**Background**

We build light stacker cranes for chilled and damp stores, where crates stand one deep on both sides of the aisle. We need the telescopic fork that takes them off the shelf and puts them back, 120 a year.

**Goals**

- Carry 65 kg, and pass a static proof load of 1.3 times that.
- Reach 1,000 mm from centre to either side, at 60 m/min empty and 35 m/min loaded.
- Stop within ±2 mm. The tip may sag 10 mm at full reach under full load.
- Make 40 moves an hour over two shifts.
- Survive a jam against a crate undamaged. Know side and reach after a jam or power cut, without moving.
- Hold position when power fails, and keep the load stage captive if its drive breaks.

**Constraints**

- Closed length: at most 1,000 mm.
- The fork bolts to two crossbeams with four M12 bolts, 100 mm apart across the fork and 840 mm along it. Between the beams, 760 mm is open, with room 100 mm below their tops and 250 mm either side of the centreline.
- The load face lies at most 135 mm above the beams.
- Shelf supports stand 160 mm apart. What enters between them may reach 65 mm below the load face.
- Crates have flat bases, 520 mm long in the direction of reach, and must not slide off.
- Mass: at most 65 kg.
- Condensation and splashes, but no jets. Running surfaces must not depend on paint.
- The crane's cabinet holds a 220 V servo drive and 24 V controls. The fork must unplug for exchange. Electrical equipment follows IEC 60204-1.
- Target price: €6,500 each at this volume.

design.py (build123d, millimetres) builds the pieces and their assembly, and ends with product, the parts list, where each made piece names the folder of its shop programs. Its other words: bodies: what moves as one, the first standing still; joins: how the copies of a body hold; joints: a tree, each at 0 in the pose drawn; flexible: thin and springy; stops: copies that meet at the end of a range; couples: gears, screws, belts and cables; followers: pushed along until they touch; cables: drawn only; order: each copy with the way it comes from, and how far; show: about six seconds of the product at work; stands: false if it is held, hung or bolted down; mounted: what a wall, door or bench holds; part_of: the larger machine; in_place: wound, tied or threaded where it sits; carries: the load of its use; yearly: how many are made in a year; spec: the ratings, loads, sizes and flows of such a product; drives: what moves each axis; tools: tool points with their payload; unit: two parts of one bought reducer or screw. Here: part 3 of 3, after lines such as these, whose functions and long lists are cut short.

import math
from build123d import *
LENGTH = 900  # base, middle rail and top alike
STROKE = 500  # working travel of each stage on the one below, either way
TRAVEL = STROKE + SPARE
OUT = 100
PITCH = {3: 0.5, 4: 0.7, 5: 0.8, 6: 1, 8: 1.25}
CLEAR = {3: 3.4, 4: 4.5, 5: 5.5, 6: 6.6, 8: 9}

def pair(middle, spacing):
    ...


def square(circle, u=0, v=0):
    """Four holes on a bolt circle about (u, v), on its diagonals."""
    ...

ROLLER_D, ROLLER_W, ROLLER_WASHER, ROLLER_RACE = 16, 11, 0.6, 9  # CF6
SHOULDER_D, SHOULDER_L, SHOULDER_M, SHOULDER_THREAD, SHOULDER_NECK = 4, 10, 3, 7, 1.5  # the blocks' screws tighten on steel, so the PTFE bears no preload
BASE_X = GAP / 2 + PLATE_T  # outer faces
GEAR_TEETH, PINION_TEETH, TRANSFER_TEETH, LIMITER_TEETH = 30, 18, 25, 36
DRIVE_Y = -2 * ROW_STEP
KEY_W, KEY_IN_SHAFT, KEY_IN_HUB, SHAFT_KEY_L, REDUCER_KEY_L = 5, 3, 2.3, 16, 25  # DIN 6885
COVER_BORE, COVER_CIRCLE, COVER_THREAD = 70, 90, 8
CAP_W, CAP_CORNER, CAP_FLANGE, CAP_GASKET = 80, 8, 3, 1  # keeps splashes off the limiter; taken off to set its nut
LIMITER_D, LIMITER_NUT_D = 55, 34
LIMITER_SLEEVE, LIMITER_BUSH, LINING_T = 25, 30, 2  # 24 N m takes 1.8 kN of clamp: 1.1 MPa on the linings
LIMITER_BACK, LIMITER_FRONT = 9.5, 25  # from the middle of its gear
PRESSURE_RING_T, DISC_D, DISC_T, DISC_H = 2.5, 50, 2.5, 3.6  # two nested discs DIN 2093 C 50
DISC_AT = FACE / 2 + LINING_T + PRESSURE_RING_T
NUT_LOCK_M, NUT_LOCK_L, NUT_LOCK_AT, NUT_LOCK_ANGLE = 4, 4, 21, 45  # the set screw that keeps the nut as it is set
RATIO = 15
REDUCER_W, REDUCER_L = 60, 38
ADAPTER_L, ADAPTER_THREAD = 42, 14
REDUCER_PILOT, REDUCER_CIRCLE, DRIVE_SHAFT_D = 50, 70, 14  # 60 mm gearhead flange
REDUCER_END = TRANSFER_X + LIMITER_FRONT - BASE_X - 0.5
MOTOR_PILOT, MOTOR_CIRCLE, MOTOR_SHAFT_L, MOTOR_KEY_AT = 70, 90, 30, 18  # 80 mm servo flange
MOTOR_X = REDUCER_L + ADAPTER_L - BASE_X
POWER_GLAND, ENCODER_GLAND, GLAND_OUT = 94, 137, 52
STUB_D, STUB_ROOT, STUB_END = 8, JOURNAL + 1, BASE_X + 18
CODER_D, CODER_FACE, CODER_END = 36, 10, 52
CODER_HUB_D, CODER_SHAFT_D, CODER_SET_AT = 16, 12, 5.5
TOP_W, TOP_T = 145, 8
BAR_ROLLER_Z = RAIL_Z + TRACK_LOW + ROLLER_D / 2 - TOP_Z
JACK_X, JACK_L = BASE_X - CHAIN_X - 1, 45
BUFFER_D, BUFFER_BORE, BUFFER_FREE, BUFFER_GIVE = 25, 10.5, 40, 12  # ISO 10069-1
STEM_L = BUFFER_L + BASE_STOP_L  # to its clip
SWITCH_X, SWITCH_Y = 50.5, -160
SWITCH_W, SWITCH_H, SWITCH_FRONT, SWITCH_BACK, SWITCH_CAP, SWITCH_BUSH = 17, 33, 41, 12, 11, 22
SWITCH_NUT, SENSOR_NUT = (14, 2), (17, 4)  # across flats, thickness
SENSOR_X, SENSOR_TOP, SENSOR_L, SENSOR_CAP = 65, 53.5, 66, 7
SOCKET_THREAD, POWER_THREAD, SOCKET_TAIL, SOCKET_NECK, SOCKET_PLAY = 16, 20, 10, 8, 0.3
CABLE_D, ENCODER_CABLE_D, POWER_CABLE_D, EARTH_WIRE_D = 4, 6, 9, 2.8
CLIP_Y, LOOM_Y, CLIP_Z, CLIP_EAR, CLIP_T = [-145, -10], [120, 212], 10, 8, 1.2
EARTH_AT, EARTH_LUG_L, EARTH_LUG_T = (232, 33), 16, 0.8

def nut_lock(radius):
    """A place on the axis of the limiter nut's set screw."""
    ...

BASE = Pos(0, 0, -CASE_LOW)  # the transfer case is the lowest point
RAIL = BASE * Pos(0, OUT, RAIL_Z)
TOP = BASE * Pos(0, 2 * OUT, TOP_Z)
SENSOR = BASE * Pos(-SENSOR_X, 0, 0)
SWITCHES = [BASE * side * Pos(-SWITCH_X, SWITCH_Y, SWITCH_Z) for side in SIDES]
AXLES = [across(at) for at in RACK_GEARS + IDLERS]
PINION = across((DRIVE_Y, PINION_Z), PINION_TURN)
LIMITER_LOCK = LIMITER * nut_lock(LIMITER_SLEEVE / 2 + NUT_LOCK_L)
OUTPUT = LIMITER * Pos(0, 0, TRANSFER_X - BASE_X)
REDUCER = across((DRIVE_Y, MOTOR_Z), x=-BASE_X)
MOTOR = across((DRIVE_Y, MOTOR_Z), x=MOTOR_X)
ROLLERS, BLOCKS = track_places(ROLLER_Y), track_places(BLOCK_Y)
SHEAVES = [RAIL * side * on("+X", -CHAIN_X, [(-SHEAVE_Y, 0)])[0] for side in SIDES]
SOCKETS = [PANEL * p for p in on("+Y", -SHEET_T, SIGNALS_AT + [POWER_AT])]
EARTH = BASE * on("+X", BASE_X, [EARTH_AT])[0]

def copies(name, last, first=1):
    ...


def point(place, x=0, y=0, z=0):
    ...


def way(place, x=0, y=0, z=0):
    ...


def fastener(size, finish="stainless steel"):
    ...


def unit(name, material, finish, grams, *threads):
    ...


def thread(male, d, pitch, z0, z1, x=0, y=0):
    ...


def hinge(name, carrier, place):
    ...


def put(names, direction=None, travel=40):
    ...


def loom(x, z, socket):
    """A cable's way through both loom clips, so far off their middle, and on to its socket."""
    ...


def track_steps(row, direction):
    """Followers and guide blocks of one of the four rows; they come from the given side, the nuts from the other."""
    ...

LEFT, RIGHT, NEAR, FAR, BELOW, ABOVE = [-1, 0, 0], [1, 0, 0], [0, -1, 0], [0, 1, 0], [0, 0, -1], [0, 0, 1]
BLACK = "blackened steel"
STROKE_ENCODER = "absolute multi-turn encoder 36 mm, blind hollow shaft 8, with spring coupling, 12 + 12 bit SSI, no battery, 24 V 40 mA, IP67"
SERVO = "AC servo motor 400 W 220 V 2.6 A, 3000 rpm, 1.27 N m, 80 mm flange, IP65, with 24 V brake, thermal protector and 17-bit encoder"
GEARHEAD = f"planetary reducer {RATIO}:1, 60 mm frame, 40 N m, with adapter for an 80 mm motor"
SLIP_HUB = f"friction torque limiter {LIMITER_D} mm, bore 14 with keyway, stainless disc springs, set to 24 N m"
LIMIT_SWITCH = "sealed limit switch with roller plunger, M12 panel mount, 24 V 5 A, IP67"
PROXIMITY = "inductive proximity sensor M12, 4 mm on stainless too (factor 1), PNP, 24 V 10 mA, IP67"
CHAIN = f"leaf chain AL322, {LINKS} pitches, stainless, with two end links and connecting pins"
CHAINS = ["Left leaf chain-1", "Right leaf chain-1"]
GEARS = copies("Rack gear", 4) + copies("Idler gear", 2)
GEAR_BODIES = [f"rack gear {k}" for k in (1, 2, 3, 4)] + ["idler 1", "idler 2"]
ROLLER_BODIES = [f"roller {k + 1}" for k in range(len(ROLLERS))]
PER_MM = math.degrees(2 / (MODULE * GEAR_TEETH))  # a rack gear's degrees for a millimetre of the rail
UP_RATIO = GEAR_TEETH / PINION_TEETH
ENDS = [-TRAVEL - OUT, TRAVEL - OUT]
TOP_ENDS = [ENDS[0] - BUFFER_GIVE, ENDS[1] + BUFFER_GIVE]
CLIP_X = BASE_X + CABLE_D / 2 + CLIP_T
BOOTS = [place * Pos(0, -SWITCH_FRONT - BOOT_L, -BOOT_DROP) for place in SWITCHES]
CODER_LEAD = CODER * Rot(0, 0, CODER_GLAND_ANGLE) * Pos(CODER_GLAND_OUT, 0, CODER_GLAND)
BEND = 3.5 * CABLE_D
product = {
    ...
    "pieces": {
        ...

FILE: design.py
        "Reducer key": unit("parallel key DIN6885 A 5 x 5 x 25, stainless", "stainless steel 316", "bright steel", 4.7),
        "Sheave bush": unit("wrapped plain bush 8 x 10 x 6, ISO 3547, PTFE on bronze", "bronze", "bronze", 1.3),
        "Pin clip": {**fastener("DIN6799 2.3"), "flexible": True},
        "Buffer clip": {**fastener("DIN6799 8"), "flexible": True},
        "Buffer": unit(f"polyurethane buffer ISO 10069-1, {BUFFER_D} x {BUFFER_BORE} x {BUFFER_FREE}, 90 Shore A", "polyurethane rubber", "black rubber", 19),
        "Chain pin": unit(CHAIN, "stainless steel", "bright steel", 0.6),
        "Left leaf chain": {**unit(CHAIN, "stainless steel", "bright steel", 330), "flexible": True},
        "Right leaf chain": {**unit(CHAIN, "stainless steel", "bright steel", 330), "flexible": True},
        "Motor stator": unit(SERVO, "aluminium, electrical steel and copper", "black paint", 2250),
        "Motor rotor": unit(SERVO, "steel", "bright steel", 650),
        "Reducer case": unit(GEARHEAD, "aluminium and steel", "light grey paint", 550, *[thread(False, 5, 0.8, 0, 10, x, y) for x, y in square(REDUCER_CIRCLE)]),
        "Reducer adapter": unit(GEARHEAD, "aluminium", "black paint", 620, *[thread(False, 6, 1, REDUCER_L + ADAPTER_L, REDUCER_L + ADAPTER_L - ADAPTER_THREAD, x, y) for x, y in square(MOTOR_CIRCLE)]),
        "Reducer input": unit(GEARHEAD, "steel", "bright steel", 180),
        "Reducer output": unit(GEARHEAD, "steel", "bright steel", 210, thread(False, 5, 0.8, -REDUCER_END, 12.5 - REDUCER_END)),
        "Limiter hub": unit(SLIP_HUB, "stainless steel", "bright steel", 132, thread(True, LIMITER_SLEEVE, 1, -LIMITER_FRONT, -DISC_AT)),
        "Limiter lining": unit(SLIP_HUB, "friction lining", "dark grey plastic", 6),
        "Limiter bush": unit(SLIP_HUB, "sintered bronze", "bronze", 17),
        "Limiter pressure ring": unit(SLIP_HUB, "stainless steel", "stainless steel", 37),
        "Limiter disc springs": unit(SLIP_HUB, "stainless spring steel", "stainless spring steel", 29),
        "Limiter nut": unit(SLIP_HUB, "stainless steel", "stainless steel", 40, thread(False, LIMITER_SLEEVE, 1, -LIMITER_FRONT, -DISC_AT - DISC_H),
                            {"male": False, "d": NUT_LOCK_M, "pitch": PITCH[NUT_LOCK_M], "from": point(nut_lock(LIMITER_NUT_D / 2)), "to": point(nut_lock(LIMITER_SLEEVE / 2))}),
        "Limiter set screw": unit(f"set screw with brass tip M{NUT_LOCK_M} x {NUT_LOCK_L}, socket 2, stainless", "stainless steel", "stainless steel", 0.3, thread(True, NUT_LOCK_M, PITCH[NUT_LOCK_M], 0, -NUT_LOCK_L)),
        "Stroke encoder case": unit(STROKE_ENCODER, "stainless steel", "stainless steel", 150),
        "Stroke encoder hub": unit(STROKE_ENCODER, "stainless steel", "bright steel", 22, {"male": False, "d": 3, "pitch": PITCH[3], "from": [0, CODER_HUB_D / 2, CODER_SET_AT], "to": [0, STUB_D / 2, CODER_SET_AT]}),
        "Switch body": unit(LIMIT_SWITCH, "PBT", "#d9d9d6 plastic", 40),
        "Switch cap": unit(LIMIT_SWITCH, "brass", "brass", 32, thread(True, 12, 1, 0, SWITCH_BUSH)),
        "Switch plunger": unit(LIMIT_SWITCH, "stainless steel", "bright steel", 11),
        "Switch boot": unit(LIMIT_SWITCH, "PBT", "black plastic", 9),
        "Switch nut": unit("thin panel nut M12x1, hexagon 14, 2 thick, brass", "brass", "brass", 1, thread(False, 12, 1, 0, SWITCH_NUT[1])),
        "Sensor barrel": unit(PROXIMITY, "brass, nickel plated", "nickel", 28, thread(True, 12, 1, -SENSOR_CAP, 20 - SENSOR_L)),
        "Sensor cap": unit(PROXIMITY, "PBT", "#1f78c1 plastic", 1),
        "Sensor nut": unit("thin panel nut M12x1, hexagon 17, 4 thick, brass", "brass", "nickel", 5, thread(False, 12, 1, 0, SENSOR_NUT[1])),
        "Signal socket": unit("panel socket M12 A-coded, 4 pins, 250 V 4 A, IP67, rear mounting, potted lead", "brass, nickel plated", "nickel", 21, thread(True, SOCKET_THREAD, 1.5, 0, SOCKET_NECK)),
        "Encoder socket": unit("panel socket M12 A-coded, 8 pins, 30 V 2 A, IP67, rear mounting, potted lead", "brass, nickel plated", "nickel", 21, thread(True, SOCKET_THREAD, 1.5, 0, SOCKET_NECK)),
        "Stroke encoder socket": unit("panel socket M12 A-coded, 12 pins, 30 V 1.5 A, IP67, rear mounting, potted lead", "brass, nickel plated", "nickel", 21, thread(True, SOCKET_THREAD, 1.5, 0, SOCKET_NECK)),
        "Power socket": unit("panel socket M17, male, 5 pins and leading earth, 630 V 14 A, IP67, rear mounting, potted lead", "brass, nickel plated", "nickel", 55, thread(True, POWER_THREAD, 1.5, 0, SOCKET_NECK)),
        "Socket nut": unit("thin panel nut M16x1.5, hexagon 19, 2.8 thick, brass", "brass", "nickel", 2.7, thread(False, SOCKET_THREAD, 1.5, 0, 2.8)),
        "Power socket nut": unit("thin panel nut M20x1.5, hexagon 24, 3 thick, brass", "brass", "nickel", 4.7, thread(False, POWER_THREAD, 1.5, 0, 3)),
        "Cable clip": unit("nylon P-clip for 4 mm cable, M5", "PA6", "black plastic", 0.6),
        "Loom clip": unit("nylon P-clip for a 16 mm bundle, M5", "PA6", "black plastic", 1.3),
        "Earth lug": unit("crimp ring terminal M5 for 1.5 mm2, serrated", "copper, tinned", "tin", 1.5),
        # Stainless A2-70, the dark ones black-oxidised; every screw and follower nut goes in with medium thread locker
        "Cross screw": fastener("ISO10642 M8x30", BLACK),
        "Foot screw": fastener("ISO4762 M5x16"),
        "Foot dowel": fastener("ISO2338 5x16"),
        "Block screw": unit("shoulder screw 4 x 10, M3, stainless", "stainless steel", BLACK, 2.1, thread(True, SHOULDER_M, PITCH[SHOULDER_M], -SHOULDER_NECK, -SHOULDER_THREAD)),
        "Case screw": fastener("ISO4762 M6x12"),
        "Case dowel": fastener("ISO2338 5x16"),
        "Cover washer": fastener("ISO7089 M5"),
        "Lower cover screw": fastener("ISO4762 M5x35"),
        "Upper cover screw": fastener("ISO4762 M5x30"),
        "Cap gasket": unit(f"flat gasket {CAP_W} x {CAP_W} x {CAP_GASKET}, opening {COVER_BORE}, four holes {CLEAR[4]}, EPDM", "EPDM rubber", "black rubber", 3),
        "Cap screw": fastener("ISO4762 M4x10"),
        "Reducer screw": fastener("ISO4762 M5x12"),
        "Motor screw": fastener("ISO4762 M6x20"),
        "End screw": fastener("ISO10642 M5x16", BLACK),
        "Rack screw": fastener("ISO4762 M5x12", BLACK),
        "Rack dowel": fastener("ISO2338 4x16"),
        "Rail stop screw": fastener("ISO4762 M4x10"),
        "Base stop screw": fastener("ISO4762 M5x25"),
        "Base stop dowel": fastener("ISO2338 5x16"),
        "Encoder set screw": fastener("ISO4026 M3x4"),
        "Encoder screw": fastener("ISO7380 M3x8"),
        "Cam screw": fastener("ISO10642 M3x8"),
        "Tensioner screw": fastener("ISO4762 M6x20"),
        "Clamp washer": fastener("ISO7089 M6", BLACK),
        "Clamp screw": fastener("ISO4762 M6x20", BLACK),
        "Jack screw": fastener(f"ISO4017 M6x{JACK_L}"),
        "Lock nut": fastener("ISO4035 M6"),
        "Top screw": fastener("ISO10642 M5x16"),
        "Tenon screw": fastener("ISO10642 M4x8"),
        "Load stop screw": fastener("ISO4762 M5x16"),
        "Flag screw": fastener("ISO7380 M3x8"),
        "Bracket screw": fastener("ISO7380 M5x10"),
        "Clip screw": fastener("ISO7380 M5x10"),
        "Earth screw": fastener("ISO7380 M5x10"),
    },
    "bodies": {
        "base": ["Left base plate-1"],  # the buffers' plungers give only in an overrun
        "middle": ["Middle rail-1", "Rack-1", *copies("Rack screw", 10), *copies("Rack dowel", 2), *copies("Sheave pin", 2), *copies("Rail stop", 2),
                   *copies("Rail stop screw", 4), *copies("Switch cam", 2), *copies("Cam screw", 4), *CHAINS],
        "top": ["Top plate-1", *copies("Side bar", 2), *copies("Top screw", 20), *copies("Top anchor", 2), *copies("Chain pin", 2), *copies("Pin clip", 2), *copies("Top stop", 2),
                *copies("Tenon screw", 8), *copies("Load stop", 2), *copies("Load stop screw", 4), "Sensor flag-1", *copies("Flag screw", 2),
                *copies("Follower stud", 40, 21), *copies("Follower nut", 40, 21), *copies("Guide block", 40, 21), *copies("Block screw", 80, 41)],
        "motor rotor": ["Motor rotor-1", "Shaft key-2", "Reducer input-1"],
        "limiter": ["Reducer output-1", "Reducer key-1", "Limiter hub-1", *copies("Limiter lining", 2), "Limiter bush-1", "Limiter gear-1",
                    "Limiter pressure ring-1", "Limiter disc springs-1", "Limiter nut-1", "Limiter set screw-1", "End washer-1", "End screw-1"],  # its gear slips only on overload
        "pinion": ["Pinion shaft-1", *copies("Shaft bearing inner ring", 2), "Shaft sleeve-1", "Shaft key-1", "Transfer gear-1", "Shaft circlip-1", "Stroke encoder hub-1", "Encoder set screw-1"],
        **{name: [gear, f"Gear bearing outer ring-{k}", f"Gear circlip-{k}"] for k, (name, gear) in enumerate(zip(GEAR_BODIES, GEARS), 1)},
        **{f"sheave {k}": [f"Chain sheave-{k}", f"Sheave bush-{k}"] for k in (1, 2)},
        **{name: [f"Follower roller-{k}"] for k, name in enumerate(ROLLER_BODIES, 1)},
        **{f"plunger {k}": [f"Switch plunger-{k}"] for k in (1, 2)},
    },

    "joins": [
        ["Name plate-1", "Left base plate-1", "glue"],
        *[[f"Foot dowel-{k}", f"Foot-{(k + 1) // 2}", "press"] for k in (1, 2, 3, 4)],
        *[[f"Base stop dowel-{k}", f"Base stop-{(k + 1) // 2}", "press"] for k in (1, 2, 3, 4)],
        *[[pin, "Motor plate-1", "press"] for pin in copies("Case dowel", 2)],
        *[[pin, "Middle rail-1", "press"] for pin in copies("Rack dowel", 2) + copies("Sheave pin", 2)],
        *[[f"Gear bearing outer ring-{k}", gear, "press"] for k, gear in enumerate(GEARS, 1)],
        *[[ring, "Pinion shaft-1", "press"] for ring in copies("Shaft bearing inner ring", 2)],
        ["Shaft bearing outer ring-1", "Left base plate-1", "press"],
        ["Shaft bearing outer ring-2", "Right base plate-1", "press"],
        *[[f"Sheave bush-{k}", f"Chain sheave-{k}", "press"] for k in (1, 2)],
        *[[f"Switch boot-{k}", f"Switch body-{k}", "press"] for k in (1, 2)],  # the switch's own push-on terminal cover
    ],
    "joints": [
        {"name": "middle", "type": "slide", "on": "base", "moves": "middle", "at": point(RAIL), "axis": FAR, "range": ENDS},
        {"name": "top", "type": "slide", "on": "middle", "moves": "top", "at": point(TOP, z=BAR_ROLLER_Z), "axis": FAR, "range": TOP_ENDS},
        hinge("motor rotor", "base", MOTOR),
        hinge("limiter", "base", REDUCER),
        hinge("pinion", "base", PINION),
        *[hinge(name, "base", place) for name, place in zip(GEAR_BODIES, AXLES)],
        *[hinge(f"sheave {k}", "middle", place) for k, place in enumerate(SHEAVES, 1)],
        *[hinge(name, "base" if k < 20 else "top", place * Pos(0, 0, ROLLER_W / 2)) for k, (name, place) in enumerate(zip(ROLLER_BODIES, ROLLERS))],
        *[{"name": f"plunger {k}", "type": "slide", "on": "base", "moves": f"plunger {k}", "at": point(place, z=SWITCH_BUSH), "axis": ABOVE, "range": [-4, 0]}
          for k, place in enumerate(SWITCHES, 1)],
    ],
    "stops": [
        {"joint": "middle", "at": ENDS[1], "between": ["Rail stop-1", "Buffer plunger-1"]},
        {"joint": "middle", "at": ENDS[0], "between": ["Rail stop-2", "Buffer plunger-2"]},
        {"joint": "top", "at": TOP_ENDS[1], "between": ["Top stop-2", "Middle rail-1"]},
        {"joint": "top", "at": TOP_ENDS[0], "between": ["Top stop-1", "Middle rail-1"]},
    ],
    "couples": [
        # the rack is handed from gear to gear along the row; one at least is always in mesh
        {"follows": "rack gear 3", "drive": "middle", "ratio": -PER_MM, "between": ["Rack gear-3", "Rack-1"]},
        {"follows": "idler 2", "drive": "rack gear 3", "ratio": -1, "between": ["Idler gear-2", "Rack gear-3"]},
        {"follows": "rack gear 4", "drive": "idler 2", "ratio": -1, "between": ["Rack gear-4", "Idler gear-2"]},
        {"follows": "idler 1", "drive": "rack gear 3", "ratio": -1, "between": ["Idler gear-1", "Rack gear-3"]},
        {"follows": "rack gear 2", "drive": "idler 1", "ratio": -1, "between": ["Rack gear-2", "Idler gear-1"]},
        {"follows": "pinion", "drive": "rack gear 2", "ratio": -UP_RATIO, "between": ["Pinion shaft-1", "Rack gear-2"]},
        {"follows": "rack gear 1", "drive": "pinion", "ratio": -1 / UP_RATIO, "between": ["Rack gear-1", "Pinion shaft-1"]},
        {"follows": "limiter", "drive": "pinion", "ratio": -TRANSFER_TEETH / LIMITER_TEETH, "between": ["Limiter gear-1", "Transfer gear-1"]},
        {"follows": "motor rotor", "drive": "limiter", "ratio": RATIO, "between": ["Reducer input-1", "Reducer output-1"], "unit": True},
        # no closed belts: each chain runs from the base round its sheave in the rail to the top, and pulls one way
        *[{"follows": "top", "drive": "middle", "ratio": 1, "between": [f"Top anchor-{k}", f"Chain anchor-{k}"], "belt": chain} for k, chain in enumerate(CHAINS, 1)],
    ],
    "followers": [{"joint": f"plunger {k}", "between": [f"Switch plunger-{k}", f"Switch cam-{k}"], "toward": 1} for k in (1, 2)],
    # The speed is the empty fork's, 60 m/min at the top; with a load the rail runs at 290 mm/s, 35 m/min at the top.
    "drives": [{"joint": "middle", "by": ["Motor stator-1", "Motor rotor-1"], "rated": 620, "peak": 830, "speed": 500, "brake": True}],
    "tools": [{"on": "Top plate-1", "at": point(TOP, z=TOP_T), "payload_kg": 65}],
    "carries": [{"on": ["Top plate-1"], "newtons": 640}],
    # Rails, all from the crane's cabinet, whose stop button opens the drive's torque-off input and drops the brake:
    #   220 V three-phase from the servo drive, 2.6 A, peak 7.8 A: motor and earth, power cable 4 x 0.75 mm2, male M17 socket (14 A); a 1.5 mm2 earth wire to the base
    #   24 V from the drive's brake relay, 0.35 A: spring brake, a pair of 0.5 mm2 in the power cable
    #   5 V from the drive's encoder port, 0.15 A: encoder and the winding's thermal protector, screened cable of four pairs, 8-pin M12 socket
    #   24 V from the controller's SSI port, 40 mA: stroke encoder, screened cable of four pairs, 12-pin M12 socket, so that its plug can't enter the 5 V one.
    #     It gives side and reach after a slip or a power cut; the controller lifts only when it reads the target, and stops when it differs from the motor's by 2 mm or runs above the braking ramp
    #   24 V from the controller's supply, 10 mA an input: centre sensor (3 cores) and two travel switches (2 cores, opening), a 4-pin M12 socket each;
    #     an open travel switch stops the drive in its direction
    "cables": [
        {"d": CABLE_D, "finish": "black rubber", "through": [
            ["base", point(BOOTS[0]), NEAR],
            *[["base", point(BOOTS[0], x, -BEND), RIGHT] for x in (BEND, SWITCH_X + CLIP_X - BEND)],
            ["base", point(BOOTS[0], SWITCH_X + CLIP_X), FAR],
            *[["base", point(BASE, CLIP_X, y, z), FAR] for middle, run, z in ((CLIP_Y[0], 12, CLIP_Z), (DRIVE_Y, CODER_D, -6), (CLIP_Y[1], 12, CLIP_Z)) for y in pair(middle, run)],
            *loom(-5.9, 0.4, 0)]},
        {"d": CABLE_D, "finish": "black rubber", "through": [["base", point(BOOTS[1]), FAR], ["base", point(SOCKETS[1], z=-SOCKET_TAIL), FAR]]},
        {"d": CABLE_D, "finish": "black rubber", "through": [  # it starts with an M12 plug on the sensor
            ["base", point(SENSOR, z=SENSOR_TOP - SENSOR_L), BELOW],
            *[["base", point(SENSOR, x, 0, SENSOR_TOP - SENSOR_L - BEND), RIGHT] for x in (BEND, SENSOR_X + 12)],
            ["base", point(SENSOR, SENSOR_X + 30, 18, SENSOR_TOP - SENSOR_L - BEND), FAR],
            ["base", point(BASE, 30, 70, CLIP_Z - 2), FAR],
            *loom(5.9, 0.4, 2)]},
        {"d": ENCODER_CABLE_D, "finish": "black rubber", "through": [["base", point(CODER_LEAD), way(CODER_LEAD, x=1)], *loom(3, -3.9, 4)]},
        *[{"d": d, "finish": "black rubber", "through": [
            ["base", point(MOTOR, GLAND_OUT, 0, gland), FAR],
            ["base", point(BASE, (MOTOR_X + gland + BASE_X) / 2, y, z), LEFT],
            *loom(*in_clip, socket)]}
          for d, gland, y, z, in_clip, socket in ((ENCODER_CABLE_D, ENCODER_GLAND, 55, -20, (-3, -3.9), 3), (POWER_CABLE_D, POWER_GLAND, 45, 5, (0, 3.5), 5))],
        {"d": EARTH_WIRE_D, "finish": "green plastic", "through": [
            ["base", point(EARTH, EARTH_LUG_L, 0, EARTH_WIRE_D), FAR], ["base", point(SOCKETS[5], -7, 0, -SOCKET_TAIL), FAR]]},
    ],
    "order": [
        put(["Right base plate-1"]),
        *track_steps(1, RIGHT),
        put(["Shaft bearing outer ring-2", "Shaft bearing inner ring-2"], LEFT),
        put(["Pinion shaft-1"], LEFT),
        *[step for k, gear in enumerate(GEARS, 1) for step in (
            {"group": f"gear {k}", "steps": [
                put([gear]),
                put([f"Gear bearing outer ring-{k}", f"Gear bearing inner ring-{k}"], RIGHT),
                put([f"Gear circlip-{k}"], RIGHT),
                put([f"Gear axle-{k}"], RIGHT),
                put([f"Axle sleeve-{k}"], LEFT)]},
            put([f"@gear {k}"], LEFT, 70))],
        put(copies("Spacer", 4), LEFT),
        {"group": "left plate", "steps": [put(["Left base plate-1"]), *track_steps(0, LEFT), put(["Shaft bearing outer ring-1", "Shaft bearing inner ring-1"], RIGHT)]},
        put(["@left plate"], LEFT, 60),
        put([*copies("Cross screw", 4), "Name plate-1"], LEFT),
        put(copies("Foot", 2), BELOW),
        put(copies("Foot dowel", 4), BELOW),
        put(copies("Foot screw", 8), BELOW),
        *[step for k, side in ((1, LEFT), (2, RIGHT)) for step in (
            put([f"Switch bracket-{k}"], side),
            put(copies("Bracket screw", 2 * k, 2 * k - 1), side),
            {"group": f"switch {k}", "steps": [put([f"Switch {part}-{k}" for part in ("body", "cap", "plunger", "boot")]), put([f"Switch nut-{2 * k - 1}"], ABOVE)]},
            put([f"@switch {k}"], BELOW))],
        put(["Sensor bracket-1"], LEFT),
        put(copies("Bracket screw", 6, 5), LEFT),
        {"group": "sensor", "steps": [put(["Sensor barrel-1", "Sensor cap-1"]), put(["Sensor nut-1"], ABOVE)]},
        put(["@sensor"], BELOW),
        put(["Switch nut-2", "Switch nut-4", "Sensor nut-2"], ABOVE, 32),
        put(["Stroke encoder case-1", "Stroke encoder hub-1"], RIGHT),
        put(copies("Encoder screw", 2), RIGHT, 60),
        put(["Encoder set screw-1"], ABOVE, 20),
        {"group": "rail", "steps": [
            put(["Middle rail-1"]),
            put(copies("Rack dowel", 2), ABOVE),
            put(["Rack-1"], BELOW),
            put(copies("Rack screw", 10), ABOVE),
            *[step for k, side, other in ((1, LEFT, RIGHT), (2, RIGHT, LEFT)) for step in (
                {"group": f"sheave {k}", "steps": [put([f"Chain sheave-{k}"]), put([f"Sheave bush-{k}"], other)]},
                put([f"@sheave {k}"], ABOVE),
                put([f"Sheave pin-{k}"], side))],
            put([*copies("Rail stop", 2), "Switch cam-1"], BELOW),
            put(copies("Rail stop screw", 4) + copies("Cam screw", 2), BELOW)]},
        put(["@rail"], FAR, LENGTH + 20),  # the rack rolls into the gear row, which turns freely until the drive is on
        put(["Switch cam-2"], BELOW),
        put(copies("Cam screw", 4, 3), BELOW),
        *[step for k, side, other, end in ((1, LEFT, RIGHT, NEAR), (2, RIGHT, LEFT, FAR)) for step in (
            put([f"Tensioner block-{k}"], side),
            put(copies("Tensioner screw", 2 * k, 2 * k - 1), side),
            {"group": f"jack {k}", "steps": [put([f"Jack screw-{k}"]), put([f"Lock nut-{k}"], [-v for v in end])]},
            put([f"@jack {k}"], end, 25),
            {"put": [CHAINS[k - 1]], "in_place": "threaded"},
            # the top is still off: each end of the chain is drawn out of its groove, pinned to its anchor in the open, and laid back with it
            *[step for anchor, pin, open_side in ((f"Top anchor-{k}", k, ABOVE), (f"Chain anchor-{k}", k + 2, BELOW)) for step in (
                {"group": f"chain end {pin}", "steps": [put([anchor]), put([f"Chain pin-{pin}"], other, 20), put([f"Pin clip-{pin}"], ABOVE, 10)]},
                put([f"@chain end {pin}"], open_side, 60))],
            put(copies("Clamp washer", 2 * k, 2 * k - 1), side),
            put(copies("Clamp screw", 2 * k, 2 * k - 1), side),
            {"group": f"stop {k}", "steps": [
                put([f"Base stop-{k}"]),
                put(copies("Base stop dowel", 2 * k, 2 * k - 1), other),
                put([f"Buffer-{k}"], end),
                put([f"Buffer plunger-{k}"], end, STEM_L + 10),
                put([f"Buffer clip-{k}"], BELOW)]},
            put([f"@stop {k}"], side),
            put(copies("Base stop screw", 2 * k, 2 * k - 1), side),
            {"group": f"side bar {k}", "steps": [put([f"Side bar-{k}"]), *track_steps(k + 1, other)]},
            put([f"@side bar {k}"], side))],
        {"group": "top plate", "steps": [
            put(["Top plate-1"]),
            put(copies("Top stop", 2), BELOW),
            put(copies("Tenon screw", 8, 5), ABOVE)]},
        put(["@top plate"], ABOVE),  # on to the tenons of the top anchors, which stand in the rail's grooves
        put(copies("Top screw", 20) + copies("Tenon screw", 4), ABOVE),
        put(copies("Load stop", 2), ABOVE),
        put(copies("Load stop screw", 4), ABOVE),
        {"group": "motor plate", "steps": [put(["Motor plate-1"]), put(copies("Case dowel", 2), LEFT)]},
        put(["@motor plate"], LEFT, 60),
        put(copies("Case screw", 4), LEFT),
        put(["Reducer case-1", "Reducer adapter-1", "Reducer input-1", "Reducer output-1"], RIGHT, 90),
        put(copies("Reducer screw", 4), LEFT),
        {"group": "motor", "steps": [put(["Motor stator-1", "Motor rotor-1"]), put(["Shaft key-2"], FAR, 50)]},
        put(["@motor"], RIGHT),
        put(copies("Motor screw", 4), RIGHT, 150),
        put(["Reducer key-1"], way(OUTPUT, x=1), 8),
        *[put([piece], LEFT, 50) for piece in ("Limiter hub-1", "Limiter lining-1", "Limiter bush-1", "Limiter gear-1", "Limiter lining-2", "Limiter pressure ring-1",
                                               "Limiter disc springs-1", "Limiter nut-1", "End washer-1", "End screw-1", "Shaft sleeve-1")],
        put(["Limiter set screw-1"], way(LIMITER_LOCK, z=1), 10),
        {"put": ["Shaft key-1"], "path": [way(PINION, x=KEY_IN_SHAFT + 0.1), way(PINION, z=-40)]},
        *[put([piece], LEFT, 50) for piece in ("Transfer gear-1", "Shaft circlip-1", "Gear cover-1")],
        put(copies("Cover washer", 4), LEFT),
        put(copies("Lower cover screw", 2) + copies("Upper cover screw", 2), LEFT),
        put(["Cap gasket-1"], LEFT),  # once the limiter is set
        put(["Limiter cap-1"], LEFT),
        put(copies("Cap screw", 4), LEFT),
        put(["Sensor flag-1"], LEFT),
        put(copies("Flag screw", 2), LEFT),
        put(["Socket bracket-1", *copies("Cable clip", 2), *copies("Loom clip", 2), "Earth lug-1"], RIGHT),
        put([*copies("Bracket screw", 8, 7), *copies("Clip screw", 4), "Earth screw-1"], RIGHT),
        put([*copies("Signal socket", 3), "Encoder socket-1", "Stroke encoder socket-1", "Power socket-1"], NEAR, 25),
        put([*copies("Socket nut", 5), "Power socket nut-1"], FAR, 25),
    ],
    "show": [{"move": {"middle": STROKE - OUT}, "seconds": 1.6}, {"move": {"middle": -OUT}, "seconds": 1.8},
             {"move": {"middle": -STROKE - OUT}, "seconds": 1.8}, {"move": {"middle": 0}, "seconds": 2}],
    "spec": {"grams": 58000, "size": [None, LENGTH + 2 * OUT, None],
             "work": [{"drive": "middle", "by": "motor", "out": "top", "travel": 2 * TRAVEL, "newtons": 115, "rated": 620}],
             "loads": [{"on": "Top plate-1", "newtons": 830, "way": BELOW, "at": point(TOP, z=TOP_T)}]},  # 1.3 times the payload
}
